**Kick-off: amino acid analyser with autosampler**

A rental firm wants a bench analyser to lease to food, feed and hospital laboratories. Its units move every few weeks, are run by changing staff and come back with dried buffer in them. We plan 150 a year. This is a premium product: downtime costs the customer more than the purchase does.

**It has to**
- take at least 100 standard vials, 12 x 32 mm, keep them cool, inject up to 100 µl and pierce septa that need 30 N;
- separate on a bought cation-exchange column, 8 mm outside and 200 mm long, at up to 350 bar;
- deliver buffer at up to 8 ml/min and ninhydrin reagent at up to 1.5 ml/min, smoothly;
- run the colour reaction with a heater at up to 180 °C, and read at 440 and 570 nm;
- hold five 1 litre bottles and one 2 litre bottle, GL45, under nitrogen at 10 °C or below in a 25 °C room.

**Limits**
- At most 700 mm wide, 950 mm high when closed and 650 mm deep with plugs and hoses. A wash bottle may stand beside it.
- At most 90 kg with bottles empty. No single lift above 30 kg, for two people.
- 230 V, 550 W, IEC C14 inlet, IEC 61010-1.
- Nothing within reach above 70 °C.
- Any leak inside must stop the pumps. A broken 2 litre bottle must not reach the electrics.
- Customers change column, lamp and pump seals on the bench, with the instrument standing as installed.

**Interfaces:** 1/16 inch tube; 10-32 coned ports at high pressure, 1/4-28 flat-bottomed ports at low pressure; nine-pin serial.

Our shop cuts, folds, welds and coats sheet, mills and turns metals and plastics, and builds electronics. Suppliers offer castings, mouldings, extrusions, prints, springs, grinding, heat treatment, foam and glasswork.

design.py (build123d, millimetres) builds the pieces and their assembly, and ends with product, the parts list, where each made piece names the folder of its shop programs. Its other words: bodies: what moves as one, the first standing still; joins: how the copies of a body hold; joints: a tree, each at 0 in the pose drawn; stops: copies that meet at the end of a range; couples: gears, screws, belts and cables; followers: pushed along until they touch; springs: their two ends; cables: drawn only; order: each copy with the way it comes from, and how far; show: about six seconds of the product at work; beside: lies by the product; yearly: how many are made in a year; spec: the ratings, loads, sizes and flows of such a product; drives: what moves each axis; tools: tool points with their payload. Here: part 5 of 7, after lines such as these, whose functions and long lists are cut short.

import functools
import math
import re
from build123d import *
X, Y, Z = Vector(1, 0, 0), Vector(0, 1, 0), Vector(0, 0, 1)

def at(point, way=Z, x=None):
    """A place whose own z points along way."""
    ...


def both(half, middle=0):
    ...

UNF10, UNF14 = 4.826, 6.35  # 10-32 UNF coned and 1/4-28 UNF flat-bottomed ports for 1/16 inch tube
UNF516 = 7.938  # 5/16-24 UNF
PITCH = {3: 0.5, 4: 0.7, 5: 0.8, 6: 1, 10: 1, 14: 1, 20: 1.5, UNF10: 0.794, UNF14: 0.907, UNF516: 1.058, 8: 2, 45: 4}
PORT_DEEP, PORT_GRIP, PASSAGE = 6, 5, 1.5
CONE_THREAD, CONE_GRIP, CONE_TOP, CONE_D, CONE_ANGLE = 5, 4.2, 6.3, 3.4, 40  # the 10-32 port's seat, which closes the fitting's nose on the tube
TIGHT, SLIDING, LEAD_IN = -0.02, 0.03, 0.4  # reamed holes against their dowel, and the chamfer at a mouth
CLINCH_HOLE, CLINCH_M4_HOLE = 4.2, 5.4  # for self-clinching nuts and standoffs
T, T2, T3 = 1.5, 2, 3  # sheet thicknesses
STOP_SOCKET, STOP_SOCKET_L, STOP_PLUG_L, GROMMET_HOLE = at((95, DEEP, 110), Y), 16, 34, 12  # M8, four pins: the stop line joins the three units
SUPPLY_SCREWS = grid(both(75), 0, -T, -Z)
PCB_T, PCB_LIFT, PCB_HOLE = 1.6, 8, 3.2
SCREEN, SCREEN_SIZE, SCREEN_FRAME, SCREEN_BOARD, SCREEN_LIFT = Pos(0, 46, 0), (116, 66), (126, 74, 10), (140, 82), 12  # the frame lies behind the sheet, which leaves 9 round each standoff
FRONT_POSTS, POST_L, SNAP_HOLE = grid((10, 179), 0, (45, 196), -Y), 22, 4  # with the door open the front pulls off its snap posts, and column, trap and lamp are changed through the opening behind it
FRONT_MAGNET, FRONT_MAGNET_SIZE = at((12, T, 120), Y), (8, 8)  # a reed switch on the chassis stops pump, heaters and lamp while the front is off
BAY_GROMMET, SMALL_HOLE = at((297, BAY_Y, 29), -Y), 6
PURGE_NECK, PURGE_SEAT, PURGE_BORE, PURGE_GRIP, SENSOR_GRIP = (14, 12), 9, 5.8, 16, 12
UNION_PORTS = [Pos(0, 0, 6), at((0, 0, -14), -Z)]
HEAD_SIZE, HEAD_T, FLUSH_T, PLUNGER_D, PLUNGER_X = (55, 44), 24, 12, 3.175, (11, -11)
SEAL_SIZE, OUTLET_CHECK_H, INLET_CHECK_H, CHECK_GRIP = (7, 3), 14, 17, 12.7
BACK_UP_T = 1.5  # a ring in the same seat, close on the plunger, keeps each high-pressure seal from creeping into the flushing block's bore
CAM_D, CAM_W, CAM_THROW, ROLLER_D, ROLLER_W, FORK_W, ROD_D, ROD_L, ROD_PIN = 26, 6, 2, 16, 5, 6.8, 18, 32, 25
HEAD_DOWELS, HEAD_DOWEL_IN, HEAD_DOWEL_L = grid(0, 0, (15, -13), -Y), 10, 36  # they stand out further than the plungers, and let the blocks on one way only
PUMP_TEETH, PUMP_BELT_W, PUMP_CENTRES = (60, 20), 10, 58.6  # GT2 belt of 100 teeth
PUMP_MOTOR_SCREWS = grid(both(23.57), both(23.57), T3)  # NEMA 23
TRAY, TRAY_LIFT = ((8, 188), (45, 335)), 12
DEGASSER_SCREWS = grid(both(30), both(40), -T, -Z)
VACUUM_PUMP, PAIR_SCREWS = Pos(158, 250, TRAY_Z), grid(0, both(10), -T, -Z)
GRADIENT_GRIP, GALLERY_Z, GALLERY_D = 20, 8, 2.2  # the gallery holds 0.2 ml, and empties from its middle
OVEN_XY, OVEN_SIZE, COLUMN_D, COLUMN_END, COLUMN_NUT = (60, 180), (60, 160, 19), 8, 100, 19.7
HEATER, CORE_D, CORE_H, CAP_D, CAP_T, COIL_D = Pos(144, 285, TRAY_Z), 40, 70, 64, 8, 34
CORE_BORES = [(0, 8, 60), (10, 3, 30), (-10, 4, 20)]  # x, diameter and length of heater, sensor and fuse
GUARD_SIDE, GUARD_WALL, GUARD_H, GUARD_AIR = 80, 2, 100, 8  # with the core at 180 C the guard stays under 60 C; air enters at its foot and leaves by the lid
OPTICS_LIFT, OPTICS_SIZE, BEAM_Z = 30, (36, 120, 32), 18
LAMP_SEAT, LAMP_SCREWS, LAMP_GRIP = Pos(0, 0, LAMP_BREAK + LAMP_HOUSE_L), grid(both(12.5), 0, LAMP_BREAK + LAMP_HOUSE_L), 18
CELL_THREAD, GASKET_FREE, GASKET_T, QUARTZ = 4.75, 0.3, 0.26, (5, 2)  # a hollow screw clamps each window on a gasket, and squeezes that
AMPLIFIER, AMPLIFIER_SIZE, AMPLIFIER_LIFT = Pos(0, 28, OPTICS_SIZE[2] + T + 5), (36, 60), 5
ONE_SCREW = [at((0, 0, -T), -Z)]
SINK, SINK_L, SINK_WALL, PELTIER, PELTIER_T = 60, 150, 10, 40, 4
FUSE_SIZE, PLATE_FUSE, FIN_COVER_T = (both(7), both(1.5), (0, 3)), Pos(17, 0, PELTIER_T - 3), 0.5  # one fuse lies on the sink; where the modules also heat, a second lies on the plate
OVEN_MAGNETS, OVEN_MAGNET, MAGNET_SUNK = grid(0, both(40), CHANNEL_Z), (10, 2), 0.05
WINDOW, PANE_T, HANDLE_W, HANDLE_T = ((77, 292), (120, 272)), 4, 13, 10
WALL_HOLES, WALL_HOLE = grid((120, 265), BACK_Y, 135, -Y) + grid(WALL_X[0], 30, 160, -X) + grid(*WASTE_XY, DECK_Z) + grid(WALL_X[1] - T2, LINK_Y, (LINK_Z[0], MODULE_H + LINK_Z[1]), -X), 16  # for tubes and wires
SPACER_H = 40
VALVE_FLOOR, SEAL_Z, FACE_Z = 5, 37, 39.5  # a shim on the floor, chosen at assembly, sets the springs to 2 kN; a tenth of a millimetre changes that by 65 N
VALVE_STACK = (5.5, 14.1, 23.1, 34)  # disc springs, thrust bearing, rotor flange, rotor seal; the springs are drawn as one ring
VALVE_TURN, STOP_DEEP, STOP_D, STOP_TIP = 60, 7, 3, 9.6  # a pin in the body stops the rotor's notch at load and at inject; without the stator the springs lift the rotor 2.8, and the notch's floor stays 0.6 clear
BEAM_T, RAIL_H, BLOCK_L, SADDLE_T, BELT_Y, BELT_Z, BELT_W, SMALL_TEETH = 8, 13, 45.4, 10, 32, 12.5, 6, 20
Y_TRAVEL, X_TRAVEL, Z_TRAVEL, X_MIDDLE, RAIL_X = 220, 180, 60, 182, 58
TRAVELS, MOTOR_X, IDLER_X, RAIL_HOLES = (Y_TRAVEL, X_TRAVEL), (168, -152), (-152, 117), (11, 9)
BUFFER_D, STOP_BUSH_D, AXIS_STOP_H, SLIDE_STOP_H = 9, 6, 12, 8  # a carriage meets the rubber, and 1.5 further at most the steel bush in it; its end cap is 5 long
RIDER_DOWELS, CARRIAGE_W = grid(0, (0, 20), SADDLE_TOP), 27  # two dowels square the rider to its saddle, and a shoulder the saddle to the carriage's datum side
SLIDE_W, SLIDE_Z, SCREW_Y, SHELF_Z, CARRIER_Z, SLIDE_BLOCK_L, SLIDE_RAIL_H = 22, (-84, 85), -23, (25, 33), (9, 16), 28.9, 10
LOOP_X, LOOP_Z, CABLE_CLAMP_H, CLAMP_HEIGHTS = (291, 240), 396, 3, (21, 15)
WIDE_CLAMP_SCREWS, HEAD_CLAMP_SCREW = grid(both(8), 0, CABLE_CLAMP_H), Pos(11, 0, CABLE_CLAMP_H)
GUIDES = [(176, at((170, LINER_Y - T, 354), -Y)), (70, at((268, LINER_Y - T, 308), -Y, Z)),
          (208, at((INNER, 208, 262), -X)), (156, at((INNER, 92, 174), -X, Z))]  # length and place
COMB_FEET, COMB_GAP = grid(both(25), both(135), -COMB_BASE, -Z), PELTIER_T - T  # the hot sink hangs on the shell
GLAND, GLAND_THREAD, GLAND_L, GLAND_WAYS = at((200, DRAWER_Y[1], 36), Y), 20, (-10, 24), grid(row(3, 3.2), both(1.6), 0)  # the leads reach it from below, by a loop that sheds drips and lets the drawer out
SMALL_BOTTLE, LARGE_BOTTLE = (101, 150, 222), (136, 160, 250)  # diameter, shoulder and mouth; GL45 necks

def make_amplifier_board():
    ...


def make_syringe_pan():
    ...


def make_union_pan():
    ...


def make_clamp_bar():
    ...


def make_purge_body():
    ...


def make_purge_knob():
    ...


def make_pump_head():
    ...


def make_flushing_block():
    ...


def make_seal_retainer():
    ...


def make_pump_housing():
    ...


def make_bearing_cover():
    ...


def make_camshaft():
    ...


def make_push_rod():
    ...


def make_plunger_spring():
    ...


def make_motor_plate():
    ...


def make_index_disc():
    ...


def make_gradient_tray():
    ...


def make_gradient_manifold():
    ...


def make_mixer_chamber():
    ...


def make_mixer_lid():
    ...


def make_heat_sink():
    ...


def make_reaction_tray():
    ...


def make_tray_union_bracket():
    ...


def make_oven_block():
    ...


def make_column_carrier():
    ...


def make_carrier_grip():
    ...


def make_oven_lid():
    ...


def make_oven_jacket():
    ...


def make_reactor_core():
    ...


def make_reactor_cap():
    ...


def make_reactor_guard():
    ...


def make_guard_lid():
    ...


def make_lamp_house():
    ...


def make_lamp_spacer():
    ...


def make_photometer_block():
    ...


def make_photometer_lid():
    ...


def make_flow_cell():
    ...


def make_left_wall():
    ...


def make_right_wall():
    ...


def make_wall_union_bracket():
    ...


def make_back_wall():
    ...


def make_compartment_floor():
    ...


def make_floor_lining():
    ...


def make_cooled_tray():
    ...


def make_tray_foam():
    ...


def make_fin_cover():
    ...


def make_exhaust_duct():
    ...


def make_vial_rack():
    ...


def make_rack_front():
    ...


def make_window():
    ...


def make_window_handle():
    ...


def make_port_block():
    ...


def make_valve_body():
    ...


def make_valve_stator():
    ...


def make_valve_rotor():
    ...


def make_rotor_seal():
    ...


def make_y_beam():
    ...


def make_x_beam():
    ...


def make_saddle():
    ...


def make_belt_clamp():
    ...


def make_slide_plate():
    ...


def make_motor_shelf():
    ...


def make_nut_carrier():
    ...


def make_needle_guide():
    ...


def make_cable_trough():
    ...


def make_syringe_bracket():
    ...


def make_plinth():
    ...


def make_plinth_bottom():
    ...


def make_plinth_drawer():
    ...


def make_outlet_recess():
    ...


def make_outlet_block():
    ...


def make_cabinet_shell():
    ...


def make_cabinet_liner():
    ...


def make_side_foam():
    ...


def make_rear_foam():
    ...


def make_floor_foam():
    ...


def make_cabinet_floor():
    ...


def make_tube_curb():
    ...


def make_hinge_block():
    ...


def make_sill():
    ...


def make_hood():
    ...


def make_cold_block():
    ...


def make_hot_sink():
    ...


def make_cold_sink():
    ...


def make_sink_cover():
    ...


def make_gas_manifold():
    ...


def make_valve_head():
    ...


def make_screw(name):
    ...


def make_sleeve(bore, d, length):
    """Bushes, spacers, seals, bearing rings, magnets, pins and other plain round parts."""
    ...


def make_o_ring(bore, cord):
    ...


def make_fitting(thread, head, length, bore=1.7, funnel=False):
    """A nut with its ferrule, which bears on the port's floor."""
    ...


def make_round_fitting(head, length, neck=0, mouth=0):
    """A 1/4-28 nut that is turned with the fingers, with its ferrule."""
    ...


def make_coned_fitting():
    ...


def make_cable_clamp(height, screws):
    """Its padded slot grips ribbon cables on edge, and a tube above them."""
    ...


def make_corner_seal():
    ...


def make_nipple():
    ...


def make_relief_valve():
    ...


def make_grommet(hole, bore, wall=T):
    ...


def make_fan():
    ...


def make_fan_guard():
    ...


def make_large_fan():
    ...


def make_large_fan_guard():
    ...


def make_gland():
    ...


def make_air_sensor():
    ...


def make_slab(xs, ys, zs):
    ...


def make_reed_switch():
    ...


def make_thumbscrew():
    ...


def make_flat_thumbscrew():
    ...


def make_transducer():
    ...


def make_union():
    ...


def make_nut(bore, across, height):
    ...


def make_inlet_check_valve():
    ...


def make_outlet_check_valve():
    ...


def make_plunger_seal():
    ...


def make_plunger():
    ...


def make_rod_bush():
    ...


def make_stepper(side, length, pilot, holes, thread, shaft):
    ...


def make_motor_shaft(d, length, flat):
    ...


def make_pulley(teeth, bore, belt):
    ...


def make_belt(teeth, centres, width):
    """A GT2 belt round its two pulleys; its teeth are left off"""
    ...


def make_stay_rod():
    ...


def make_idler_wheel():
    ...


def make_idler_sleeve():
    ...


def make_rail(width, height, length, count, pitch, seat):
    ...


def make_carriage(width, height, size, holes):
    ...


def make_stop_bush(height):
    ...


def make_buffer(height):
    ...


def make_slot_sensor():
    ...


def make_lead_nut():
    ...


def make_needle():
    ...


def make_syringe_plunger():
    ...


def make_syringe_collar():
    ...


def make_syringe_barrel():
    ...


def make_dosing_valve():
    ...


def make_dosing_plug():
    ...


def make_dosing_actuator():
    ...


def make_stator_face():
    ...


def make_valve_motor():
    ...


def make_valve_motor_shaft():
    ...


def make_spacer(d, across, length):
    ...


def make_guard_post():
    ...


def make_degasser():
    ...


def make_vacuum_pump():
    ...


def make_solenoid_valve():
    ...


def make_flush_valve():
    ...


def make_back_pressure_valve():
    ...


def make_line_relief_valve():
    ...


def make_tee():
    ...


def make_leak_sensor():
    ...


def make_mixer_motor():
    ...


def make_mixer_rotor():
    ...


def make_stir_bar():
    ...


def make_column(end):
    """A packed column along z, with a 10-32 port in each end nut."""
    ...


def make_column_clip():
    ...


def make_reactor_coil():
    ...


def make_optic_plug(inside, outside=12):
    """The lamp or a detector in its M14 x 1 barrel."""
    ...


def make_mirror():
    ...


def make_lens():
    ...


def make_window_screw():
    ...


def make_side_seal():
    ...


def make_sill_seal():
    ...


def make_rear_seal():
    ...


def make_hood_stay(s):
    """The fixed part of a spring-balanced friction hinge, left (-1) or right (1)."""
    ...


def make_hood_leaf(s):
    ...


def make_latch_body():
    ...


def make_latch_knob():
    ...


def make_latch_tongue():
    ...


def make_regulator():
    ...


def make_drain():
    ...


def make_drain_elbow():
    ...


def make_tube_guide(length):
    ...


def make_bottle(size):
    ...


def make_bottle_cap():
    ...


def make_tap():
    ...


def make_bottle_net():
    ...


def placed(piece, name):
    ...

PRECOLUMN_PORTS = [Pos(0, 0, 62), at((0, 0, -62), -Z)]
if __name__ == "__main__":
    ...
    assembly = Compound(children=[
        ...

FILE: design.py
        *placed(make_clamp_bar(), "Clamp bar"),  # Clamp bar
        *placed(make_thumbscrew(), "Thumbscrew"),  # Thumbscrew
        *placed(make_purge_body(), "Purge body"),  # Purge body
        *placed(make_purge_knob(), "Purge knob"),  # Purge knob
        *placed(make_o_ring(4, 1), "Purge O-ring"),  # Purge O-ring
        *placed(make_screw("ISO7380 M3x8"), "Purge screw"),  # Purge screw
        *placed(make_coned_fitting(), "Purge fitting"),  # Purge fitting
        *placed(make_o_ring(3, 1), "Sensor O-ring"),  # Sensor O-ring
        *placed(make_transducer(), "Pressure sensor"),  # Pressure sensor
        *placed(make_union(), "Bulkhead union"),  # Bulkhead union
        *placed(make_nut(10, 14, 3), "Bulkhead nut"),  # Bulkhead nut
        *placed(make_coned_fitting(), "Union fitting"),  # Union fitting
        *placed(make_grommet(10.2, 0), "Bay plug"),  # Bay plug
        *placed(make_pump_housing(), "Pump housing"),  # Pump housing
        *placed(make_rod_bush(), "Rod bush"),  # Rod bush
        *placed(make_camshaft(), "Camshaft"),  # Camshaft
        *placed(make_sleeve(8, 12.5, 7), "Cam bearing inner"),  # Cam bearing inner
        *placed(make_sleeve(12.6, 22, 7), "Cam bearing outer"),  # Cam bearing outer
        *placed(make_bearing_cover(), "Bearing cover"),  # Bearing cover
        *placed(make_screw("ISO4762 M3x12"), "Bearing cover screw"),  # Bearing cover screw
        *placed(make_index_disc(), "Index disc"),  # Index disc
        *placed(make_sleeve(3.2, 9, 0.8), "Index washer"),  # Index washer
        *placed(make_screw("ISO7380 M3x8"), "Index screw with thread lock"),  # Index screw with thread lock
        *placed(make_slot_sensor(), "Index sensor"),  # Index sensor
        *placed(make_screw("ISO7380 M3x8"), "Index sensor screw"),  # Index sensor screw
        *placed(make_motor_plate(), "Motor plate"),  # Motor plate
        *placed(make_screw("ISO4762 M4x10"), "Motor plate screw with thread lock"),  # Motor plate screw with thread lock
        *placed(make_screw("ISO7380 M4x8"), "Drive foot screw with thread lock"),  # Drive foot screw with thread lock
        *placed(make_stepper(56.4, 56, 38.1, 47.14, 4, 6.35), "Pump motor"),  # Pump motor
        *placed(make_motor_shaft(6.35, 21, 17), "Pump motor shaft"),  # Pump motor shaft
        *placed(make_screw("ISO4762 M4x8"), "Pump motor screw with thread lock"),  # Pump motor screw with thread lock
        *placed(make_pulley(PUMP_TEETH[0], 8, PUMP_BELT_W), "Cam pulley"),  # Cam pulley
        *placed(make_pulley(PUMP_TEETH[1], 6.35, PUMP_BELT_W), "Motor pulley"),  # Motor pulley
        *placed(make_screw("ISO4026 M3x6"), "Cam set screw"),  # Cam set screw
        *placed(make_screw("ISO4026 M3x5"), "Motor set screw"),  # Motor set screw
        *placed(make_belt(PUMP_TEETH, PUMP_CENTRES, PUMP_BELT_W), "Pump belt"),  # Pump belt
        *placed(make_push_rod(), "Push rod"),  # Push rod
        *placed(make_sleeve(5, ROLLER_D, ROLLER_W), "Cam roller"),  # Cam roller
        *placed(make_sleeve(5.1, 8, 0.8), "Roller shim"),  # Roller shim
        *placed(make_sleeve(0, 5, 16), "Roller pin"),  # Roller pin
        *placed(make_sleeve(0, 3, 24), "Rod key pin"),  # Rod key pin
        *placed(make_plunger(), "Plunger"),  # Plunger
        *placed(make_plunger_spring(), "Plunger spring"),  # Plunger spring
        *placed(make_seal_retainer(), "Seal retainer"),  # Seal retainer
        *placed(make_sleeve(0, 4, HEAD_DOWEL_L), "Head dowel"),  # Head dowel
        *placed(make_flushing_block(), "Flushing block"),  # Flushing block
        *placed(make_plunger_seal(), "Plunger seal"),  # Plunger seal
        *placed(make_sleeve(PLUNGER_D + SLIDING, SEAL_SIZE[0] - SLIDING, BACK_UP_T), "Back-up ring"),  # Back-up ring
        *placed(make_plunger_seal(), "Flushing seal"),  # Flushing seal
        *placed(make_pump_head(), "Pump head"),  # Pump head
        *placed(make_screw("ISO4762 M4x40"), "Head screw"),  # Head screw
        *placed(make_inlet_check_valve(), "Inlet check valve"),  # Inlet check valve
        *placed(make_outlet_check_valve(), "Outlet check valve"),  # Outlet check valve
        *placed(make_coned_fitting(), "Head fitting"),  # Head fitting
        *placed(make_fitting(UNF14, 7, 8), "Suction fitting"),  # Suction fitting
        *placed(make_coned_fitting(), "Flushing fitting"),  # Flushing fitting
        *placed(make_sleeve(3, CLINCH_HOLE, TRAY_LIFT), "Tray standoff"),  # Tray standoff
        *placed(make_screw("ISO7380 M3x6"), "Tray screw"),  # Tray screw
        *placed(make_corner_seal(), "Corner seal"),  # Corner seal
        *placed(make_leak_sensor(), "Leak sensor"),  # Leak sensor
        *placed(make_screw("ISO7380 M3x8"), "Leak sensor screw"),  # Leak sensor screw
        *placed(make_gradient_tray(), "Gradient tray"),  # Gradient tray
        *placed(make_degasser(), "Degasser"),  # Degasser
        *placed(make_vacuum_pump(), "Vacuum pump"),  # Vacuum pump
        *placed(make_gradient_manifold(), "Gradient manifold"),  # Gradient manifold
        *placed(make_o_ring(2, 1.5), "Valve nose O-ring"),  # Valve nose O-ring
        *placed(make_o_ring(10, 1.5), "Valve neck O-ring"),  # Valve neck O-ring
        *placed(make_solenoid_valve(), "Gradient valve"),  # Gradient valve
        *placed(make_fitting(UNF14, 7, 10), "Gradient fitting"),  # Gradient fitting
        *placed(make_fitting(UNF14, 7, 6, 0), "Gallery plug"),  # Gallery plug
        *placed(make_fitting(UNF14, 7, 10), "Mixer fitting"),  # Mixer fitting
        *placed(make_mixer_chamber(), "Mixer chamber"),  # Mixer chamber
        *placed(make_o_ring(12, 1.5), "Mixer O-ring"),  # Mixer O-ring
        *placed(make_stir_bar(), "Stir bar"),  # Stir bar
        *placed(make_mixer_lid(), "Mixer lid"),  # Mixer lid
        *placed(make_mixer_motor(), "Mixer motor"),  # Mixer motor
        *placed(make_mixer_rotor(), "Mixer rotor"),  # Mixer rotor
        *placed(make_screw("ISO4762 M3x25"), "Mixer screw"),  # Mixer screw
        *placed(make_screw("ISO7380 M3x8"), "Gradient tray screw"),  # Gradient tray screw
        *placed(make_column_clip(), "Column clip"),  # Column clip
        *placed(make_screw("ISO7380 M3x6"), "Clip screw"),  # Clip screw
        *placed(make_nut(3, 5.5, 2.4), "Clip nut"),  # Clip nut
        *placed(make_column(62), "Pre-column"),  # Pre-column
        *placed(make_coned_fitting(), "Pre-column fitting"),  # Pre-column fitting
        *placed(make_heat_sink(), "Heat sink"),  # Heat sink
        *placed(make_fin_cover(), "Fin cover"),  # Fin cover
        *placed(make_slab(both(PELTIER / 2), both(PELTIER / 2), (0, PELTIER_T)), "Thermoelectric module"),  # Thermoelectric module
        *placed(make_slab(*FUSE_SIZE), "Cooler fuse"),  # Cooler fuse
        *placed(make_slab(*FUSE_SIZE), "Tray fuse"),  # Tray fuse
        *placed(make_slab(*FUSE_SIZE), "Oven fuse"),  # Oven fuse
        *placed(make_fan(), "Sink fan"),  # Sink fan
        *placed(make_fan_guard(), "Fan guard"),  # Fan guard
        *placed(make_screw("ISO7380 M3x30"), "Sink fan screw"),  # Sink fan screw
        *placed(make_screw("ISO4762 M3x16"), "Cold plate screw"),  # Cold plate screw
        *placed(make_screw("ISO7380 M4x8"), "Sink screw"),  # Sink screw
        *placed(make_sleeve(0, 3, 22), "Temperature sensor"),  # Temperature sensor
        *placed(make_reaction_tray(), "Reaction tray"),  # Reaction tray
        *placed(make_oven_block(), "Oven block"),  # Oven block
        *placed(make_sleeve(0, *OVEN_MAGNET), "Oven magnet"),  # Oven magnet
        *placed(make_column_carrier(), "Column carrier"),  # Column carrier
        *placed(make_carrier_grip(), "Carrier grip"),  # Carrier grip
        *placed(make_column(COLUMN_END), "Column"),  # Column
        *placed(make_coned_fitting(), "Column fitting"),  # Column fitting
        *placed(make_oven_lid(), "Oven lid"),  # Oven lid
        *placed(make_flat_thumbscrew(), "Oven lid screw"),  # Oven lid screw
        *placed(make_oven_jacket(), "Oven jacket"),  # Oven jacket
        *placed(make_tray_union_bracket(), "Tray union bracket"),  # Tray union bracket
        *placed(make_reactor_core(), "Reactor core"),  # Reactor core
        *placed(make_reactor_coil(), "Reactor coil"),  # Reactor coil
        *placed(make_sleeve(0, *CORE_BORES[0][1:]), "Reactor heater"),  # Reactor heater
        *placed(make_sleeve(0, *CORE_BORES[1][1:]), "Reactor sensor"),  # Reactor sensor
        *placed(make_sleeve(0, *CORE_BORES[2][1:]), "Thermal fuse"),  # Thermal fuse
        *placed(make_sleeve(CORE_D + 9, CAP_D, CORE_H), "Reactor sleeve"),  # Reactor sleeve
        *placed(make_reactor_cap(), "Reactor cap"),  # Reactor cap
        *placed(make_screw("ISO4762 M3x16"), "Reactor screw"),  # Reactor screw
        *placed(make_reactor_guard(), "Reactor guard"),  # Reactor guard
        *placed(make_guard_post(), "Guard post"),  # Guard post
        *placed(make_guard_lid(), "Guard lid"),  # Guard lid
        *placed(make_photometer_block(), "Photometer block"),  # Photometer block
        *placed(make_spacer(3, 5.5, OPTICS_LIFT), "Photometer post"),  # Photometer post
        *placed(make_lens(), "Lens"),  # Lens
        *placed(make_lamp_spacer(), "Lamp spacer"),  # Lamp spacer
        *placed(make_lamp_house(), "Lamp house"),  # Lamp house
        *placed(make_screw("ISO4762 M3x55"), "Lamp house screw"),  # Lamp house screw
        *placed(make_optic_plug(16, LAMP_GRIP), "Lamp"),  # Lamp
        *placed(make_optic_plug(7), "Detector"),  # Detector
        *placed(make_mirror(), "Splitting mirror"),  # Splitting mirror
        *placed(make_flow_cell(), "Flow cell"),  # Flow cell
        *placed(make_sleeve(1.2, 5.3, GASKET_FREE), "Cell gasket"),  # Cell gasket
        *placed(make_sleeve(0, *QUARTZ), "Cell window"),  # Cell window
        *placed(make_window_screw(), "Window screw"),  # Window screw
        *placed(make_coned_fitting(), "Cell fitting"),  # Cell fitting
        *placed(make_photometer_lid(), "Photometer lid"),  # Photometer lid
        *placed(make_screw("ISO7380 M3x6"), "Photometer lid screw"),  # Photometer lid screw
        *placed(make_sleeve(3.2, 6, AMPLIFIER_LIFT), "Amplifier spacer"),  # Amplifier spacer
        *placed(make_amplifier_board(), "Amplifier board"),  # Amplifier board
        *placed(make_screw("ISO7380 M3x12"), "Amplifier screw"),  # Amplifier screw
        *placed(make_flush_valve(), "Flush valve"),  # Flush valve
        *placed(make_tee(), "Mixing tee"),  # Mixing tee
        *placed(make_back_pressure_valve(), "Back-pressure valve"),  # Back-pressure valve
        *placed(make_line_relief_valve(), "Line relief valve"),  # Line relief valve
        *placed(make_screw("ISO7380 M3x8"), "Reaction tray screw"),  # Reaction tray screw
        *placed(make_left_wall(), "Left wall"),  # Left wall
        *placed(make_right_wall(), "Right wall"),  # Right wall
        *placed(make_back_wall(), "Back wall"),  # Back wall
        *placed(make_compartment_floor(), "Compartment floor"),  # Compartment floor
        *placed(make_floor_lining(), "Floor lining"),  # Floor lining
        *placed(make_screw("ISO7380 M3x6"), "Wall screw"),  # Wall screw
        *placed(make_screw("ISO7380 M4x8"), "Wall foot screw"),  # Wall foot screw
        *placed(make_grommet(WALL_HOLE, 12, T2), "Wall grommet"),  # Wall grommet
        *placed(make_sleeve(3, CLINCH_HOLE, PANE_T), "Wall post"),  # Wall post
        *placed(make_screw("ISO7380 M3x5"), "Wall post screw"),  # Wall post screw
        *placed(make_grommet(9, 0), "Front plug"),  # Front plug
        *placed(make_spacer(4, 7, SPACER_H), "Cooler spacer"),  # Cooler spacer
        *placed(make_cooled_tray(), "Cooled tray"),  # Cooled tray
        *placed(make_tray_foam(), "Tray foam"),  # Tray foam
        *placed(make_nipple(), "Tray nipple"),  # Tray nipple
        *placed(make_grommet(GROMMET_HOLE, 8), "Floor grommet"),  # Floor grommet
        *placed(make_syringe_pan(), "Syringe pan"),  # Syringe pan
        *placed(make_union_pan(), "Union pan"),  # Union pan
        *placed(make_wall_union_bracket(), "Wall union bracket"),  # Wall union bracket
        *placed(make_exhaust_duct(), "Exhaust duct"),  # Exhaust duct
        *placed(make_screw("ISO7380 M3x8"), "Duct screw"),  # Duct screw
        *placed(make_nut(3, 5.5, 2.4), "Duct nut"),  # Duct nut
        *placed(make_vial_rack(), "Vial rack"),  # Vial rack
        *placed(make_rack_front(), "Rack front"),  # Rack front
        *placed(make_screw("ISO7380 M3x5"), "Rack screw"),  # Rack screw
        *placed(make_port_block(), "Port block"),  # Port block
        *placed(make_screw("ISO4762 M3x25"), "Port block screw"),  # Port block screw
        *placed(make_coned_fitting(), "Port fitting"),  # Port fitting
        *placed(make_o_ring(1, 1.5), "Needle O-ring"),  # Needle O-ring
        *placed(make_fitting(UNF14, 7, 5, funnel=True), "Needle funnel"),  # Needle funnel
        *placed(make_window(), "Window"),  # Window
        *placed(make_window_handle(), "Window handle"),  # Window handle
        *placed(make_sleeve(0, 6, PANE_T), "Window magnet"),  # Window magnet
        *placed(make_reed_switch(), "Window switch"),  # Window switch
        *placed(make_valve_body(), "Valve body"),  # Valve body
        *placed(make_sleeve(17, 24, VALVE_STACK[0] - VALVE_FLOOR), "Valve shim"),  # Valve shim
        *placed(make_sleeve(10.2, 23, VALVE_STACK[1] - VALVE_STACK[0]), "Valve spring"),  # Valve spring
        *placed(make_sleeve(10.05, 24, VALVE_STACK[2] - VALVE_STACK[1]), "Valve thrust bearing"),  # Valve thrust bearing
        *placed(make_valve_rotor(), "Valve rotor"),  # Valve rotor
        *placed(make_o_ring(21.5, 1.5), "Rotor O-ring"),  # Rotor O-ring
        *placed(make_sleeve(0, STOP_D, 16), "Valve stop pin"),  # Valve stop pin
        *placed(make_sleeve(0, 2, 6), "Seal pin"),  # Seal pin
        *placed(make_rotor_seal(), "Rotor seal"),  # Rotor seal
        *placed(make_stator_face(), "Stator face"),  # Stator face
        *placed(make_sleeve(0, 2, 6), "Face pin"),  # Face pin
        *placed(make_valve_stator(), "Valve stator"),  # Valve stator
        *placed(make_screw("ISO4762 M4x14"), "Stator screw"),  # Stator screw
        *placed(make_coned_fitting(), "Stator fitting"),  # Stator fitting
        *placed(make_valve_motor(), "Valve motor"),  # Valve motor
        *placed(make_valve_motor_shaft(), "Valve motor shaft"),  # Valve motor shaft
        *placed(make_screw("ISO4762 M3x12"), "Valve screw"),  # Valve screw
        *placed(make_y_beam(), "Y beam"),  # Y beam
        *placed(make_x_beam(), "X beam"),  # X beam
        *placed(make_screw("ISO4762 M4x8"), "Beam screw"),  # Beam screw
        *placed(make_stay_rod(), "Stay rod"),  # Stay rod
        *placed(make_nut(6, 10, 5.2), "Stay nut"),  # Stay nut
        *placed(make_cable_clamp(CLAMP_HEIGHTS[0], WIDE_CLAMP_SCREWS), "Wide cable clamp"),  # Wide cable clamp
        *placed(make_cable_clamp(CLAMP_HEIGHTS[1], [HEAD_CLAMP_SCREW]), "Head cable clamp"),  # Head cable clamp
        *placed(make_screw("ISO7380 M3x8"), "Cable clamp screw"),  # Cable clamp screw
        *placed(make_nut(3, 5.5, 2.4), "Cable clamp nut"),  # Cable clamp nut
        *placed(make_cable_trough(), "Cable trough"),  # Cable trough
        *placed(make_screw("ISO7380 M3x8"), "Trough screw"),  # Trough screw
        *placed(make_nut(3, 5.5, 2.4), "Trough nut"),  # Trough nut
        *placed(make_rail(12, 8, Y_TRAVEL + BLOCK_L, RAIL_HOLES[0], 25, 3.5), "Y rail"),  # Y rail
        *placed(make_carriage(12, 8, (BLOCK_L, CARRIAGE_W, RAIL_H), (20, 20)), "Y carriage"),  # Y carriage
        *placed(make_rail(12, 8, X_TRAVEL + BLOCK_L, RAIL_HOLES[1], 25, 3.5), "X rail"),  # X rail
        *placed(make_carriage(12, 8, (BLOCK_L, CARRIAGE_W, RAIL_H), (20, 20)), "X carriage"),  # X carriage
        *placed(make_screw("ISO4762 M3x8"), "Y rail screw"),  # Y rail screw
        *placed(make_screw("ISO4762 M3x8"), "X rail screw"),  # X rail screw
        *placed(make_buffer(AXIS_STOP_H), "Axis buffer"),  # Axis buffer
        *placed(make_stop_bush(AXIS_STOP_H), "Axis stop bush"),  # Axis stop bush
        *placed(make_screw("ISO7380 M3x20"), "Axis buffer screw"),  # Axis buffer screw
        *placed(make_slot_sensor(), "Axis home switch"),  # Axis home switch
        *placed(make_screw("ISO7380 M3x8"), "Axis switch screw"),  # Axis switch screw
        *placed(make_stepper(42.3, 40, 22, 31, 3, 5), "Axis motor"),  # Axis motor
        *placed(make_motor_shaft(5, 24, 16), "Axis motor shaft"),  # Axis motor shaft
        *placed(make_screw("ISO4762 M3x12"), "Axis motor screw"),  # Axis motor screw
        *placed(make_pulley(SMALL_TEETH, 5, BELT_W), "Axis pulley"),  # Axis pulley
        *placed(make_screw("ISO4026 M3x5"), "Axis set screw"),  # Axis set screw
        *placed(make_idler_sleeve(), "Idler sleeve"),  # Idler sleeve
        *placed(make_idler_wheel(), "Idler wheel"),  # Idler wheel
        *placed(make_screw("ISO7380 M5x25"), "Idler screw"),  # Idler screw
        *placed(make_belt((SMALL_TEETH, SMALL_TEETH), MOTOR_X[0] - IDLER_X[0], BELT_W), "Y belt"),  # Y belt
        *placed(make_belt((SMALL_TEETH, SMALL_TEETH), IDLER_X[1] - MOTOR_X[1], BELT_W), "X belt"),  # X belt
        *placed(make_saddle(), "Saddle"),  # Saddle
        *placed(make_sleeve(0, 3, 10), "Rider dowel"),  # Rider dowel
        *placed(make_screw("ISO4762 M3x8"), "Saddle screw"),  # Saddle screw
        *placed(make_screw("ISO4762 M4x12"), "Rider screw"),  # Rider screw
        *placed(make_belt_clamp(), "Belt clamp"),  # Belt clamp
        *placed(make_screw("ISO4762 M3x10"), "Belt clamp screw"),  # Belt clamp screw
        *placed(make_slide_plate(), "Slide plate"),  # Slide plate
        *placed(make_rail(9, 6.5, Z_TRAVEL + SLIDE_BLOCK_L, 4, 20, 3), "Slide rail"),  # Slide rail
        *placed(make_carriage(9, 6.5, (SLIDE_BLOCK_L, 20, SLIDE_RAIL_H), (10, 15)), "Slide carriage"),  # Slide carriage
        *placed(make_screw("ISO4762 M3x8"), "Slide rail screw"),  # Slide rail screw
        *placed(make_buffer(SLIDE_STOP_H), "Slide buffer"),  # Slide buffer
        *placed(make_stop_bush(SLIDE_STOP_H), "Slide stop bush"),  # Slide stop bush
        *placed(make_screw("ISO7380 M3x14"), "Slide buffer screw"),  # Slide buffer screw
        *placed(make_slot_sensor(), "Slide home switch"),  # Slide home switch
        *placed(make_screw("ISO7380 M3x8"), "Slide switch screw"),  # Slide switch screw
        *placed(make_motor_shelf(), "Motor shelf"),  # Motor shelf
        *placed(make_screw("ISO4762 M3x10"), "Shelf screw"),  # Shelf screw
        *placed(make_stepper(42.3, 34, 22, 31, 3, 8), "Slide motor"),  # Slide motor
        *placed(make_motor_shaft(8, 100, 0), "Lead screw"),  # Lead screw
        *placed(make_lead_nut(), "Lead nut"),  # Lead nut
        *placed(make_screw("ISO4762 M3x12"), "Slide motor screw"),  # Slide motor screw
        *placed(make_nut_carrier(), "Nut carrier"),  # Nut carrier
        *placed(make_screw("ISO4762 M3x10"), "Nut screw"),  # Nut screw
        *placed(make_screw("ISO4762 M3x8"), "Carrier screw"),  # Carrier screw
        *placed(make_needle(), "Needle"),  # Needle
        *placed(make_needle_guide(), "Needle guide"),  # Needle guide
        *placed(make_screw("ISO7380 M3x6"), "Guide screw"),  # Guide screw
        *placed(make_syringe_bracket(), "Syringe bracket"),  # Syringe bracket
        *placed(make_screw("ISO7380 M4x8"), "Bracket screw"),  # Bracket screw
        *placed(make_grommet(GROMMET_HOLE, 8, T3), "Bracket grommet"),  # Bracket grommet
        *placed(make_syringe_plunger(), "Syringe plunger"),  # Syringe plunger
        *placed(make_syringe_barrel(), "Syringe barrel"),  # Syringe barrel
        *placed(make_syringe_collar(), "Syringe collar"),  # Syringe collar
        *placed(make_dosing_valve(), "Dosing valve"),  # Dosing valve
        *placed(make_dosing_plug(), "Dosing plug"),  # Dosing plug
        *placed(make_dosing_actuator(), "Dosing actuator"),  # Dosing actuator
        *placed(make_screw("ISO7380 M3x8"), "Dosing screw"),  # Dosing screw
        *placed(make_round_fitting(11, 12, neck=4), "Dosing fitting"),  # Dosing fitting
        *placed(make_plinth(), "Plinth"),  # Plinth
        *placed(make_plinth_bottom(), "Plinth bottom"),  # Plinth bottom
        *placed(make_screw("ISO7380 M3x5"), "Plinth screw"),  # Plinth screw
        *placed(make_plinth_drawer(), "Plinth drawer"),  # Plinth drawer
        *placed(make_gland(), "Cable gland"),  # Cable gland
        *placed(make_nut(GLAND_THREAD, 26, 6), "Gland nut"),  # Gland nut
        *placed(make_outlet_recess(), "Outlet recess"),  # Outlet recess
        *placed(make_outlet_block(), "Outlet block"),  # Outlet block
        *placed(make_screw("ISO7380 M3x6"), "Outlet screw"),  # Outlet screw
        *placed(make_round_fitting(8, 6, mouth=4.5), "Outlet fitting"),  # Outlet fitting
        *placed(make_cabinet_shell(), "Cabinet shell"),  # Cabinet shell
        *placed(make_side_foam(), "Side foam"),  # Side foam
        *placed(make_rear_foam(), "Rear foam"),  # Rear foam
        *placed(make_floor_foam(), "Floor foam"),  # Floor foam
        *placed(make_cabinet_floor(), "Cabinet floor"),  # Cabinet floor
        *placed(make_tube_curb(), "Tube curb"),  # Tube curb
        *placed(make_drain(), "Drain"),  # Drain
        *placed(make_drain_elbow(), "Drain elbow"),  # Drain elbow
        *placed(make_cabinet_liner(), "Cabinet liner"),  # Cabinet liner
        *placed(make_hinge_block(), "Hinge block"),  # Hinge block
        *placed(make_screw("ISO7380 M4x10"), "Hinge block screw"),  # Hinge block screw
        *placed(make_sill(), "Sill"),  # Sill
        *placed(make_screw("ISO7380 M3x8"), "Sill screw"),  # Sill screw
        *placed(make_side_seal(), "Side seal"),  # Side seal
        *placed(make_sill_seal(), "Sill seal"),  # Sill seal
        *placed(make_rear_seal(), "Rear seal"),  # Rear seal
        *placed(make_cold_block(), "Cold block"),  # Cold block
        *placed(make_hot_sink(), "Hot sink"),  # Hot sink
        *placed(make_sleeve(3.2, 7, COMB_GAP), "Hot sink spacer"),  # Hot sink spacer
        *placed(make_large_fan(), "Hot fan"),  # Hot fan
        *placed(make_screw("ISO4762 M4x80"), "Hot fan screw"),  # Hot fan screw
        *placed(make_cold_sink(), "Cold sink"),  # Cold sink
        *placed(make_large_fan(), "Cold fan"),  # Cold fan
        *placed(make_screw("ISO4762 M4x65"), "Cold fan screw"),  # Cold fan screw
        *placed(make_sink_cover(), "Sink cover"),  # Sink cover
        *placed(make_large_fan_guard(), "Large fan guard"),  # Large fan guard
        *placed(make_screw("ISO4762 M3x45"), "Cold block screw"),  # Cold block screw
        *placed(make_gas_manifold(), "Gas manifold"),  # Gas manifold
        *placed(make_screw("ISO7380 M3x25"), "Manifold screw"),  # Manifold screw
        *placed(make_fitting(UNF14, 7, 10), "Gas fitting"),  # Gas fitting
        *placed(make_fitting(UNF14, 7, 10), "Gas inlet"),  # Gas inlet
        *placed(make_sleeve(0, UNF14, 8), "Manifold plug"),  # Manifold plug
        *placed(make_regulator(), "Gas regulator"),  # Gas regulator
        *placed(make_relief_valve(), "Relief valve"),  # Relief valve
        *placed(make_screw("ISO7380 M3x6"), "Regulator screw"),  # Regulator screw
        *placed(make_air_sensor(), "Air sensor"),  # Air sensor
        *placed(make_grommet(SMALL_HOLE, 4), "Gas grommet"),  # Gas grommet
        *placed(make_grommet(SMALL_HOLE, 4), "Liner grommet"),  # Liner grommet
        *placed(make_tube_guide(GUIDES[0][0]), "Rear tube guide"),  # Rear tube guide
        *placed(make_tube_guide(GUIDES[1][0]), "Corner tube guide"),  # Corner tube guide
        *placed(make_tube_guide(GUIDES[2][0]), "Side tube guide"),  # Side tube guide
        *placed(make_tube_guide(GUIDES[3][0]), "Front tube guide"),  # Front tube guide
        *placed(make_hood(), "Hood"),  # Hood
        *placed(make_hood_stay(-1), "Left hood stay"),  # Left hood stay
        *placed(make_hood_stay(1), "Right hood stay"),  # Right hood stay
        *placed(make_hood_leaf(-1), "Left hood leaf"),  # Left hood leaf
        *placed(make_hood_leaf(1), "Right hood leaf"),  # Right hood leaf
        *placed(make_screw("ISO7380 M4x14"), "Stay screw"),  # Stay screw
        *placed(make_sleeve(5.3, 10, 1), "Hood washer"),  # Hood washer
        *placed(make_screw("ISO7380 M5x12"), "Hood screw"),  # Hood screw
        *placed(make_latch_body(), "Latch body"),  # Latch body
        *placed(make_latch_knob(), "Latch knob"),  # Latch knob
        *placed(make_latch_tongue(), "Latch tongue"),  # Latch tongue
        *placed(make_nut(16, 19, 3), "Latch nut"),  # Latch nut
        *placed(make_bottle(SMALL_BOTTLE), "Bottle"),  # Bottle
        *placed(make_bottle(LARGE_BOTTLE), "Ninhydrin bottle"),  # Ninhydrin bottle
        *placed(make_bottle_net(), "Bottle net"),  # Bottle net
        *placed(make_valve_head(), "Valve head"),  # Valve head
        *placed(make_bottle_cap(), "Bottle cap"),  # Bottle cap
        *placed(make_bottle_cap(), "Wash bottle cap"),  # Wash bottle cap
        *placed(make_tap(), "Head tap"),  # Head tap
        *placed(make_fitting(UNF14, 7, 8), "Gas nut"),  # Gas nut
        *placed(make_fitting(UNF14, 7, 8), "Liquid nut"),  # Liquid nut
    ])

# ---------------------------------------------------------------- the product
STEEL, STAINLESS, ALUMINIUM, SHEET_ALUMINIUM, ACETAL = "steel DC01", "stainless steel 304", "aluminium 6061-T6", "aluminium 5052-H32", "acetal (POM)"
PEEK = "PPSU"
MAGENTA, GREY, BEIGE = "#9c1c6c paint", "#c9cccb paint", "#c9b4a2 plastic"


def xyz(point):
    return [round(v, 3) + 0.0 for v in getattr(point, "position", point)]


def way_of(place):
    return xyz(place.z_axis.direction)


def male(d, start, end):
    return [{"male": True, "d": d, "pitch": PITCH[d], "from": [0, 0, start], "to": [0, 0, end]}]


def female(d, places, depth, start=0):
    return [{"male": False, "d": d, "pitch": PITCH[d], "from": xyz(p * Pos(0, 0, -start)), "to": xyz(p * Pos(0, 0, -start - depth))} for p in places]


def made(folder, material, finish, **more):
    return {"folder": folder, "material": material, "finish": finish, **more}


def bought(name, material, finish, grams, threads=None, **more):
    return {"bought": name, "material": material, "finish": finish, "grams": grams, **({"threads": threads} if threads else {}), **more}


def tube_guide(k):
    return bought(f"slotted wiring duct 16 x 16, self-adhesive, {GUIDES[k][0]} long", "PVC", "#eeeee4 plastic", round(GUIDES[k][0] / 20))


FAN = "axial fan 60 x 60 x 25, 24 V 2 W, 38 m3/h"
PIANO_HINGE = "piano hinge 36 x 1.5, 156 long, steel"
NEMA_23 = "NEMA stepper motor 23, 56 x 56, D shaft 6.35, 1.2 N m, 1.4 A"
NEMA_17 = "NEMA stepper motor 17, 42 x 40, D shaft 5, 0.4 N m, 1 A"
SCREW_MOTOR = "lead screw stepper motor 17 x 34, Tr8 x 2, 100 long, 0.26 N m, 1 A"
VALVE_DRIVE = "stepper motor, 35 round, 0.22 N m, 1 A, with planetary gearbox 19:1 and encoder, 3 N m"
DOSING_DRIVE = "three-port rotary valve with geared stepper motor and encoder, 0.3 N m, 0.5 A"
MIXER_DRIVE = "brushless stirrer motor 24 V 3 W with drive magnet and built-in driver"
RAIL_12 = [f"profile rail and carriage miniature 12, long, {round(travel + BLOCK_L)} long, 3.72 kN" for travel in TRAVELS]
RAIL_9 = "profile rail and carriage miniature 9, standard, 89 long, 1.86 kN"
IDLER = "idler pulley GT2, 20 teeth, on ball bearings, bore 5"
AXIS_STOP, SLIDE_STOP = [f"stop bush, steel 3.2 x {STOP_BUSH_D} in a bonded rubber sleeve {BUFFER_D}, {height} long" for height in (AXIS_STOP_H, SLIDE_STOP_H)]
SYRINGE = "gas-tight glass syringe 350 ul, 60 mm stroke, PTFE tip, 1/4-28"
HOOD_HINGE = "spring-balanced friction hinge for lids, lift 2.7 N m, friction 1.5 N m, opens 70 degrees, "
LATCH = "quarter-turn latch with wing knob, 16 x 28"
HIGH_FITTING = bought("PEEK fitting 10-32 UNF, coned, for 1/16 inch tube", "PEEK", BEIGE, 0.4, male(UNF10, 1.5, -CONE_GRIP))

LOW_FITTING = bought("flangeless fitting 1/4-28 UNF", "PEEK", BEIGE, 0.6, male(UNF14, 1.5, -PORT_GRIP))
SLOT_SENSOR = bought("slotted optical switch, 5 V", "PBT", "black plastic", 3)
SEAL = bought("metal-free plunger seal 1/8 inch x 7 x 3, FKM energiser in a PTFE skin", "rubber", "#e8d9a0 rubber", 0.15)

PIECES = {
    # Cases
    "Sampler chassis": made("sampler_chassis", STEEL, MAGENTA),
    "Sampler cover": made("sampler_cover", SHEET_ALUMINIUM, GREY),
    "Syringe hatch": made("syringe_hatch", SHEET_ALUMINIUM, GREY),
    "Sampler front": made("sampler_front", STEEL, MAGENTA),
    "Module chassis": made("module_chassis", STEEL, MAGENTA),
    "Module cover": made("module_cover", SHEET_ALUMINIUM, GREY),
    "Module front": made("module_front", STEEL, MAGENTA),
    "Clinch nut": {"bought": "CLINCH M3"},
    "Large clinch nut": {"bought": "CLINCH M4"},
    "Foot": bought("rubber foot 20 x 10, screw hole M3", "rubber", "black rubber", 3),
    "Foot screw": {"bought": "ISO7380 M3x6"},
    "Cover screw": {"bought": "ISO7380 M3x5"},
    "Front post": bought(f"self-clinching snap-top standoff, {POST_L} long, for a 4 mm hole", "stainless steel 303", "stainless steel", 4),
    "Front magnet": {"bought": "MAGNET {}x{}".format(*FRONT_MAGNET_SIZE)},
    # Electrics of each unit
    "Mains inlet": bought("IEC appliance inlet with switch and fuse T3.15 A, C14, 10 A, snap-in, 1.5 mm", "PA6", "black plastic", 25),
    "Power supply": bought("enclosed power supply 100-240 V to 24 V 200 W, 8.4 A, current-limited, shrouded terminals, 194 x 55 x 26", "aluminium", "aluminium", 470, female(3, SUPPLY_SCREWS, 6, T)),
    "Supply screw": {"bought": "ISO7380 M3x6"},
    "Supply shield": made("supply_shield", SHEET_ALUMINIUM, "aluminium"),
    "Earth stud": {"bought": "STUD M4x12"},
    "Earth terminal": bought("ring terminal M4 for 1.5 mm2 earth wire", "copper", "tin", 1),
    "Toothed lock washer": bought("toothed lock washer DIN 6798 A 4.3", "spring steel", "zinc steel", 0.14),
    "Earth nut": {"bought": "ISO4032 M4"},
    "Controller standoff": {"bought": f"STANDOFF M3x{PCB_LIFT}"},
    "Controller board": made("controller_board", "FR4", "green"),
    "Controller screw": {"bought": "ISO7380 M3x6"},
    "Driver board": made("driver_board", "FR4", "green"),
    "Serial socket": bought("D-sub socket, 9 pins, panel mount", "steel", "zinc steel", 7),
    "Serial screw": {"bought": "ISO7380 M3x6"},
    "Serial nut": {"bought": "ISO4032 M3"},
    "Case fan": bought(FAN, "PBT-GF30", "black plastic", 60),
    "Case fan screw": {"bought": "ISO7380 M3x30"},
    "Case fan nut": {"bought": "ISO4032 M3"},
    "Stop socket": bought("circular connector M8 A, 4 pins, panel, front mount M10 x 1, 30 V", "brass", "nickel", 9, male(10, 0, -STOP_SOCKET_L) + [{"male": False, "d": 8, "pitch": 1, "from": [0, 0, 4], "to": [0, 0, -3]}]),
    "Stop plug": bought("moulded cable plug M8 A, 4 pins, one of three on a Y lead", "TPU", "black plastic", 6, [{"male": True, "d": 8, "pitch": 1, "from": [0, 0, 4.5], "to": [0, 0, -2]}]),
    # Key panels
    "Sampler panel": made("sampler_panel", "acrylic", "#c3cbcb plastic"),
    "Module panel": made("module_panel", "acrylic", "#c3cbcb plastic"),
    "Display bezel": made("display_bezel", "acrylic", "#101014 plastic"),
    "Key standoff": {"bought": "STANDOFF M3x6"},
    "Key mat": made("key_mat", "silicone", "#f0f0ea rubber"),
    "Soft key mat": made("soft_key_mat", "silicone", "#f0f0ea rubber"),
    "Key board": made("key_board", "FR4", "green"),
    "Soft key board": made("soft_key_board", "FR4", "green"),
    "Key board screw": {"bought": "ISO7380 M3x5"},
    "Display standoff": {"bought": f"STANDOFF M3x{SCREEN_LIFT}"},
    "Display": bought("graphic LCD module 240 x 128, 140 x 82, with bonded front glass, lit, serial input, 5 V", "glass", "#1c2664 plastic", 150),
    "Display screw": {"bought": "ISO7380 M3x6"},
    # Wet bays and doors
    "Bay": made("bay", STEEL, MAGENTA),
    "Bay screw": {"bought": "ISO7380 M3x5"},
    "Bay grommet": bought("rubber grommet for a 6 mm hole", "rubber", "black rubber", 0.3),
    "Drip pan": made("drip_pan", "PVC", "#9c1c6c plastic"),
    "Pan leak sensor": bought("leak sensor, heated thermistor, self-adhesive, 5 V", "ABS", "white plastic", 1),
    "Door": made("door", STEEL, MAGENTA),
    "Hinge case leaf": bought(PIANO_HINGE, "steel", MAGENTA, 45),
    "Hinge door leaf": bought(PIANO_HINGE, "steel", MAGENTA, 40),
    "Hinge stud": {"bought": "STUD M3x6"},
    "Hinge nut": {"bought": "ISO4032 M3"},
    "Door magnet": bought("self-adhesive neodymium magnet 40 x 10 x 1.5", "neodymium magnet", "nickel", 4.5),
    "Port strip": made("port_strip", PEEK, "#c9c4d2 plastic"),
    "Strip screw": {"bought": "ISO7380 M3x8"},
    "Strip fitting": LOW_FITTING,
    "Clamp block": made("clamp_block", ACETAL, "black plastic"),
    "Clamp block screw": {"bought": "ISO7380 M4x10"},
    "Clamp bar": made("clamp_bar", ACETAL, "black plastic"),
    "Thumbscrew": bought("knurled nylon thumb screw M4 x 12", "PA6", "white plastic", 1, male(4, 0, -12)),
    "Purge body": made("purge_body", "titanium Ti-6Al-4V", "#8c8a87 anodised"),
    "Purge knob": made("purge_knob", PEEK, BEIGE, threads=male(UNF516, 1, -PURGE_GRIP)),
    "Purge O-ring": {"bought": "ORING 4x1"},
    "Purge screw": {"bought": "ISO7380 M3x8"},
    "Purge fitting": HIGH_FITTING,
    "Sensor O-ring": {"bought": "ORING 3x1"},
    "Pressure sensor": bought("miniature flush pressure transducer 0-500 bar, M6, 5 V", "stainless steel 316", "stainless steel", 16, male(6, 0, -SENSOR_GRIP)),
    "Bulkhead union": bought("bulkhead union 10-32, M10 x 1", "PEEK", BEIGE, 3, male(10, 0, -14) + female(UNF10, UNION_PORTS, CONE_THREAD)),
    "Bulkhead nut": bought("panel nut M10 x 1", "brass", "nickel", 2, female(10, [Pos(0, 0, 3)], 3)),
    "Union fitting": HIGH_FITTING,
    "Bay plug": bought("blind grommet for a 10 mm hole", "rubber", "#9c1c6c rubber", 1),
    # Pumps
    "Pump housing": made("pump_housing", ALUMINIUM, "aluminium"),
    "Rod bush": bought("wrapped bush 18 x 20 x 20, PTFE lined, with 4 mm oil hole", "bronze", "bronze", 9),
    "Camshaft": made("camshaft", "case-hardening steel 16MnCr5", "ground steel"),
    "Cam bearing inner": {"bought": "BEARING 608"},
    "Cam bearing outer": {"bought": "BEARING 608"},
    "Bearing cover": made("bearing_cover", ALUMINIUM, "aluminium"),
    "Bearing cover screw": {"bought": "ISO4762 M3x12"},
    "Index disc": made("index_disc", STAINLESS, "stainless steel"),
    "Index washer": bought("large washer ISO7093 M3, 9 x 0.8", "steel", "zinc steel", 0.35),
    "Index screw with thread lock": {"bought": "ISO7380 M3x8"},
    "Index sensor": SLOT_SENSOR,
    "Index sensor screw": {"bought": "ISO7380 M3x8"},
    "Motor plate": made("motor_plate", STEEL, "zinc steel"),
    "Motor plate screw with thread lock": {"bought": "ISO4762 M4x10"},
    "Drive foot screw with thread lock": {"bought": "ISO7380 M4x8"},
    "Pump motor": bought(NEMA_23, "steel", "black paint", 690, female(4, PUMP_MOTOR_SCREWS, 6, T3)),
    "Pump motor shaft": bought(NEMA_23, "steel", "steel", 7),
    "Pump motor screw with thread lock": {"bought": "ISO4762 M4x8"},
    "Cam pulley": bought("timing pulley GT2, 60 teeth, 10 mm belt, bore 8", "aluminium", "aluminium", 42, female(3, [at((12, 0, 3.5), X)], 8)),
    "Motor pulley": bought("timing pulley GT2, 20 teeth, 10 mm belt, bore 6.35", "aluminium", "aluminium", 6, female(3, [at((8, 0, 3.5), X)], 4.8)),
    "Cam set screw": {"bought": "ISO4026 M3x6"},
    "Motor set screw": {"bought": "ISO4026 M3x5"},
    "Pump belt": bought("timing belt GT2, 10 wide, endless, 200 long, 100 teeth", "rubber", "black rubber", 3, flexible=True),
    "Push rod": made("push_rod", "stainless steel 303", "stainless steel"),
    "Cam roller": {"bought": "BEARING 625"},
    "Roller shim": bought("shim ring 5 x 8 x 0.8", "spring steel", "steel", 0.2),
    "Roller pin": {"bought": "ISO2338 5x16"},
    "Rod key pin": {"bought": "ISO2338 3x24"},
    "Plunger": bought("sapphire plunger 1/8 inch in a steel ferrule", "sapphire", "stainless steel", 7),
    "Plunger spring": made("plunger_spring", STAINLESS, "stainless steel"),
    "Seal retainer": made("seal_retainer", PEEK, BEIGE),
    "Head dowel": {"bought": f"ISO2338 4x{HEAD_DOWEL_L}", "material": "stainless steel 304", "finish": "stainless steel"},
    "Flushing block": made("flushing_block", PEEK, BEIGE),
    "Plunger seal": SEAL,
    "Back-up ring": bought("PEEK back-up ring for a plunger seal, 1/8 inch x 7 x 1.5", "PEEK", BEIGE, 0.06),
    "Flushing seal": SEAL,
    "Pump head": made("pump_head", "titanium Ti-6Al-4V", "#8c8a87 anodised"),
    "Head screw": {"bought": "ISO4762 M4x40"},
    "Inlet check valve": bought("inlet check valve, ruby ball on sapphire seat, passes from port to nose, in a PEEK holder 1/4-28 with a 1/4-28 port", "PEEK", BEIGE, 2.8, male(UNF14, 2, -CHECK_GRIP) + female(UNF14, [Pos(0, 0, INLET_CHECK_H)], PORT_DEEP)),
    "Outlet check valve": bought("outlet check valve, ruby ball on sapphire seat, passes from nose to port, in a PEEK holder 1/4-28 with a 10-32 port", "PEEK", BEIGE, 2.5, male(UNF14, 2, -CHECK_GRIP) + female(UNF10, [Pos(0, 0, OUTLET_CHECK_H)], CONE_THREAD)),
    "Head fitting": HIGH_FITTING,
    "Suction fitting": LOW_FITTING,
    "Flushing fitting": HIGH_FITTING,
    # Equipment trays
    "Tray standoff": {"bought": f"STANDOFF M3x{TRAY_LIFT}"},
    "Tray screw": {"bought": "ISO7380 M3x6"},
    "Corner seal": bought("silicone sealant, neutral cure", "silicone", "#d8d8d4 rubber", 0.4),
    "Leak sensor": bought("leak sensor, heated thermistor, 5 V", "PP", "white plastic", 2, female(3, ONE_SCREW, 7, T)),
    "Leak sensor screw": {"bought": "ISO7380 M3x8"},
    "Gradient tray": made("gradient_tray", STAINLESS, "stainless steel"),
    "Degasser": bought("vacuum degassing chamber, four membrane channels of 8 ml", "PVDF", "white plastic", 420, female(3, DEGASSER_SCREWS, 7, T)),
    "Vacuum pump": bought("diaphragm vacuum pump 24 V 5 W", "PPS", "black plastic", 190, female(3, PAIR_SCREWS, 7, T)),
    "Gradient manifold": made("gradient_manifold", PEEK, BEIGE),
    "Valve nose O-ring": {"bought": "ORING 2x1.5"},
    "Valve neck O-ring": {"bought": "ORING 10x1.5"},
    "Gradient valve": bought("inert solenoid valve, two-way, cartridge M10 x 1, 24 V 2.5 W", "steel", "stainless steel", 42, male(10, 0, -GRADIENT_GRIP)),
    "Gradient fitting": LOW_FITTING,
    "Gallery plug": bought("plug 1/4-28 for a flat-bottomed port", "PEEK", BEIGE, 0.6, male(UNF14, 1.5, -PORT_GRIP)),
    "Mixer fitting": LOW_FITTING,
    "Mixer chamber": made("mixer_chamber", PEEK, BEIGE),
    "Mixer O-ring": {"bought": "ORING 12x1.5"},
    "Stir bar": bought("stirring magnet 10 x 3, PTFE coated", "alnico magnet", "white plastic", 0.3),
    "Mixer lid": made("mixer_lid", PEEK, BEIGE),
    "Mixer motor": bought(MIXER_DRIVE, "steel", "black paint", 50),
    "Mixer rotor": bought(MIXER_DRIVE, "steel", "nickel", 3.5),
    "Mixer screw": {"bought": "ISO4762 M3x25"},
    "Gradient tray screw": {"bought": "ISO7380 M3x8"},
    "Column clip": bought("snap clip for 8 mm tube", "PA6", "black plastic", 2),
    "Clip screw": {"bought": "ISO7380 M3x6"},
    "Clip nut": {"bought": "ISO4032 M3"},
    "Pre-column": bought("ammonia trap column 4.6 x 100", "PEEK", BEIGE, 16, female(UNF10, PRECOLUMN_PORTS, CONE_THREAD)),
    "Pre-column fitting": HIGH_FITTING,
    # Coolers of sampler and oven
    "Heat sink": made("heat_sink", "aluminium 6063-T6", "aluminium"),
    "Fin cover": made("fin_cover", "PC", "#c9cccb plastic"),
    "Thermoelectric module": bought("thermoelectric module 40 x 40, 12 V 36 W, two in series", "ceramic", "white plastic", 22),
    "Cooler fuse": bought("thermal fuse 115 C 5 A", "PBT", "white plastic", 0.3),
    "Tray fuse": bought("thermal fuse 94 C 5 A", "PBT", "white plastic", 0.3),
    "Oven fuse": bought("thermal fuse 125 C 5 A", "PBT", "white plastic", 0.3),
    "Sink fan": bought("axial fan 60 x 60 x 25, 24 V 5 W, 62 m3/h", "PBT-GF30", "black plastic", 70),
    "Fan guard": bought("wire finger guard for a 60 mm fan", "steel", "chrome", 11),
    "Sink fan screw": {"bought": "ISO7380 M3x30"},
    "Cold plate screw": {"bought": "ISO4762 M3x16"},
    "Sink screw": {"bought": "ISO7380 M4x8"},
    "Temperature sensor": bought("platinum temperature sensor Pt1000, 3 x 22", "stainless steel 316", "stainless steel", 1),
    # Reaction module
    "Reaction tray": made("reaction_tray", STAINLESS, "stainless steel"),
    "Oven block": made("oven_block", ALUMINIUM, "aluminium"),
    "Oven magnet": bought("samarium-cobalt disc magnet {} x {}, for 250 C".format(*OVEN_MAGNET), "samarium-cobalt magnet", "nickel", 1.3),
    "Column carrier": made("column_carrier", ALUMINIUM, "aluminium"),
    "Carrier grip": made("carrier_grip", "PPSU", "black plastic"),
    "Column": bought("cation-exchange column 4.6 x 175", "PEEK", BEIGE, 22, female(UNF10, [Pos(0, 0, COLUMN_END), at((0, 0, -COLUMN_END), -Z)], CONE_THREAD)),
    "Column fitting": HIGH_FITTING,
    "Oven lid": made("oven_lid", SHEET_ALUMINIUM, "aluminium"),
    "Oven lid screw": bought("knurled thumb screw DIN 653 M3 x 8", "stainless steel 303", "stainless steel", 2.5, male(3, 0, -8)),
    "Oven jacket": made("oven_jacket", "foam", "#303032 rubber"),
    "Tray union bracket": made("tray_union_bracket", STAINLESS, "stainless steel"),
    "Reactor core": made("reactor_core", ALUMINIUM, "aluminium"),
    "Reactor coil": bought("PEEK capillary 1/16 inch x 0.5, 4.2 m", "PEEK", BEIGE, 11, flexible=True),
    "Reactor heater": bought("cartridge heater 8 x 60, 24 V 80 W", "stainless steel 304", "stainless steel", 15),
    "Reactor sensor": bought("platinum temperature sensor Pt1000, 3 x 30", "stainless steel 316", "stainless steel", 1),
    "Thermal fuse": bought("thermal fuse 216 C 10 A, sleeved", "brass", "nickel", 1),
    "Reactor sleeve": bought("calcium silicate pipe insulation 49 x 64, 70 long", "calcium silicate", "#e6e2d6 plastic", 25),
    "Reactor cap": made("reactor_cap", "PTFE", "white plastic"),
    "Reactor screw": {"bought": "ISO4762 M3x16"},
    "Reactor guard": made("reactor_guard", "aluminium 6063-T6", "aluminium"),
    "Guard post": bought(f"hexagon standoff M3 x {GUARD_H}, female at both ends", "stainless steel 303", "stainless steel", 19, female(3, [Pos(0, 0, GUARD_H - 0.1), at((0, 0, 0), -Z)], 10)),
    "Guard lid": made("guard_lid", "PTFE", "white plastic"),
    "Photometer block": made("photometer_block", ALUMINIUM, "black anodised"),
    "Photometer post": bought(f"hexagon standoff M3 x {OPTICS_LIFT}, male and female", "stainless steel 303", "stainless steel", 6, male(3, 0, -6) + female(3, [Pos(0, 0, OPTICS_LIFT)], 10)),
    "Lens": bought("plano-convex lens 12, f 15", "glass", "clear", 1),
    "Lamp spacer": made("lamp_spacer", "PPSU", "black plastic"),
    "Lamp house": made("lamp_house", ALUMINIUM, "black anodised"),
    "Lamp house screw": {"bought": "ISO4762 M3x55", "material": "stainless steel 304", "finish": "stainless steel"},
    "Lamp": bought("tungsten lamp 12 V 10 W in a barrel M14 x 1 with a plastic grip and a plug on a short lead", "brass", "black plastic", 15, male(14, 0, -5)),
    "Detector": bought("photodiode with interference filter (440 or 570 nm) in a barrel M14 x 1", "aluminium", "black anodised", 8, male(14, 0, -5)),
    "Splitting mirror": bought("dichroic mirror 500 nm at 45 degrees, in a 20 mm mount", "glass", "chrome", 6),
    "Flow cell": made("flow_cell", PEEK, "black plastic"),
    "Cell gasket": bought("PTFE gasket 1.2 x 5.3 x 0.3", "PTFE", "white plastic", 0.01),
    "Cell window": bought("quartz window 5 x 2", "glass", "clear", 0.1),
    "Window screw": bought("hollow lock screw 1/4-28 with hexagon socket, PEEK", "PEEK", "black plastic", 0.15, male(UNF14, 0, -3.5)),
    "Cell fitting": HIGH_FITTING,
    "Photometer lid": made("photometer_lid", STEEL, "black paint"),
    "Photometer lid screw": {"bought": "ISO7380 M3x6"},
    "Amplifier spacer": bought("spacer sleeve 3.2 x 6 x 5", "brass", "nickel", 1),
    "Amplifier board": made("amplifier_board", "FR4", "green"),
    "Amplifier screw": {"bought": "ISO7380 M3x12"},
    "Flush valve": bought("inert solenoid valve, three-way, 24 V 2.5 W", "PTFE", "white plastic", 70, female(3, PAIR_SCREWS, 7, T)),
    "Mixing tee": bought("PEEK mixing tee with 10-32 fittings", "PEEK", BEIGE, 8, female(3, ONE_SCREW, 7, T)),
    "Back-pressure valve": bought("inert back-pressure regulator, settable 1-12 bar, with fittings", "PEEK", BEIGE, 21, female(3, PAIR_SCREWS, 7, T)),
    "Line relief valve": bought("inert in-line pressure relief valve, opens at 35 bar, with fittings", "PEEK", BEIGE, 24, female(3, PAIR_SCREWS, 7, T)),
    "Reaction tray screw": {"bought": "ISO7380 M3x8"},
    # Sampler compartment
    "Left wall": made("left_wall", STEEL, GREY),
    "Right wall": made("right_wall", STEEL, GREY),
    "Back wall": made("back_wall", STEEL, GREY),
    "Compartment floor": made("compartment_floor", STEEL, GREY),
    "Floor lining": made("floor_lining", "foam", "#46484c rubber"),
    "Wall screw": {"bought": "ISO7380 M3x6"},
    "Wall foot screw": {"bought": "ISO7380 M4x8"},
    "Wall grommet": bought("rubber grommet for a 16 mm hole in 2 mm sheet", "rubber", "black rubber", 1),
    "Wall post": {"bought": f"STANDOFF M3x{PANE_T}"},
    "Wall post screw": {"bought": "ISO7380 M3x5"},
    "Front plug": bought("blind grommet for a 9 mm hole", "rubber", "black rubber", 1),
    "Cooler spacer": bought("hexagon standoff M4 x 40, male and female", "brass", "nickel", 13, male(4, 0, -6) + female(4, [Pos(0, 0, SPACER_H)], 10)),
    "Cooled tray": made("cooled_tray", ALUMINIUM, "#55575a anodised"),
    "Tray foam": made("tray_foam", "foam", "#46484c rubber"),
    "Tray nipple": bought("barbed nipple M5 for 3 mm tube, sealed with PTFE tape", "PP", "white plastic", 0.3, male(5, 0, -5)),
    "Floor grommet": bought("rubber grommet for a 12 mm hole", "rubber", "black rubber", 1),
    "Syringe pan": made("syringe_pan", "PVC", "#8c9094 plastic"),
    "Union pan": made("union_pan", "PVC", "#8c9094 plastic"),
    "Wall union bracket": made("wall_union_bracket", STAINLESS, "stainless steel"),
    "Exhaust duct": made("exhaust_duct", "PA12", "black plastic"),
    "Duct screw": {"bought": "ISO7380 M3x8"},
    "Duct nut": {"bought": "ISO4032 M3"},
    "Vial rack": made("vial_rack", ALUMINIUM, "#2c2a2a anodised"),
    "Rack front": made("rack_front", STAINLESS, "#d8cfc2 stainless steel"),
    "Rack screw": {"bought": "ISO7380 M3x5"},
    "Port block": made("port_block", PEEK, "black plastic"),
    "Port block screw": {"bought": "ISO4762 M3x25"},
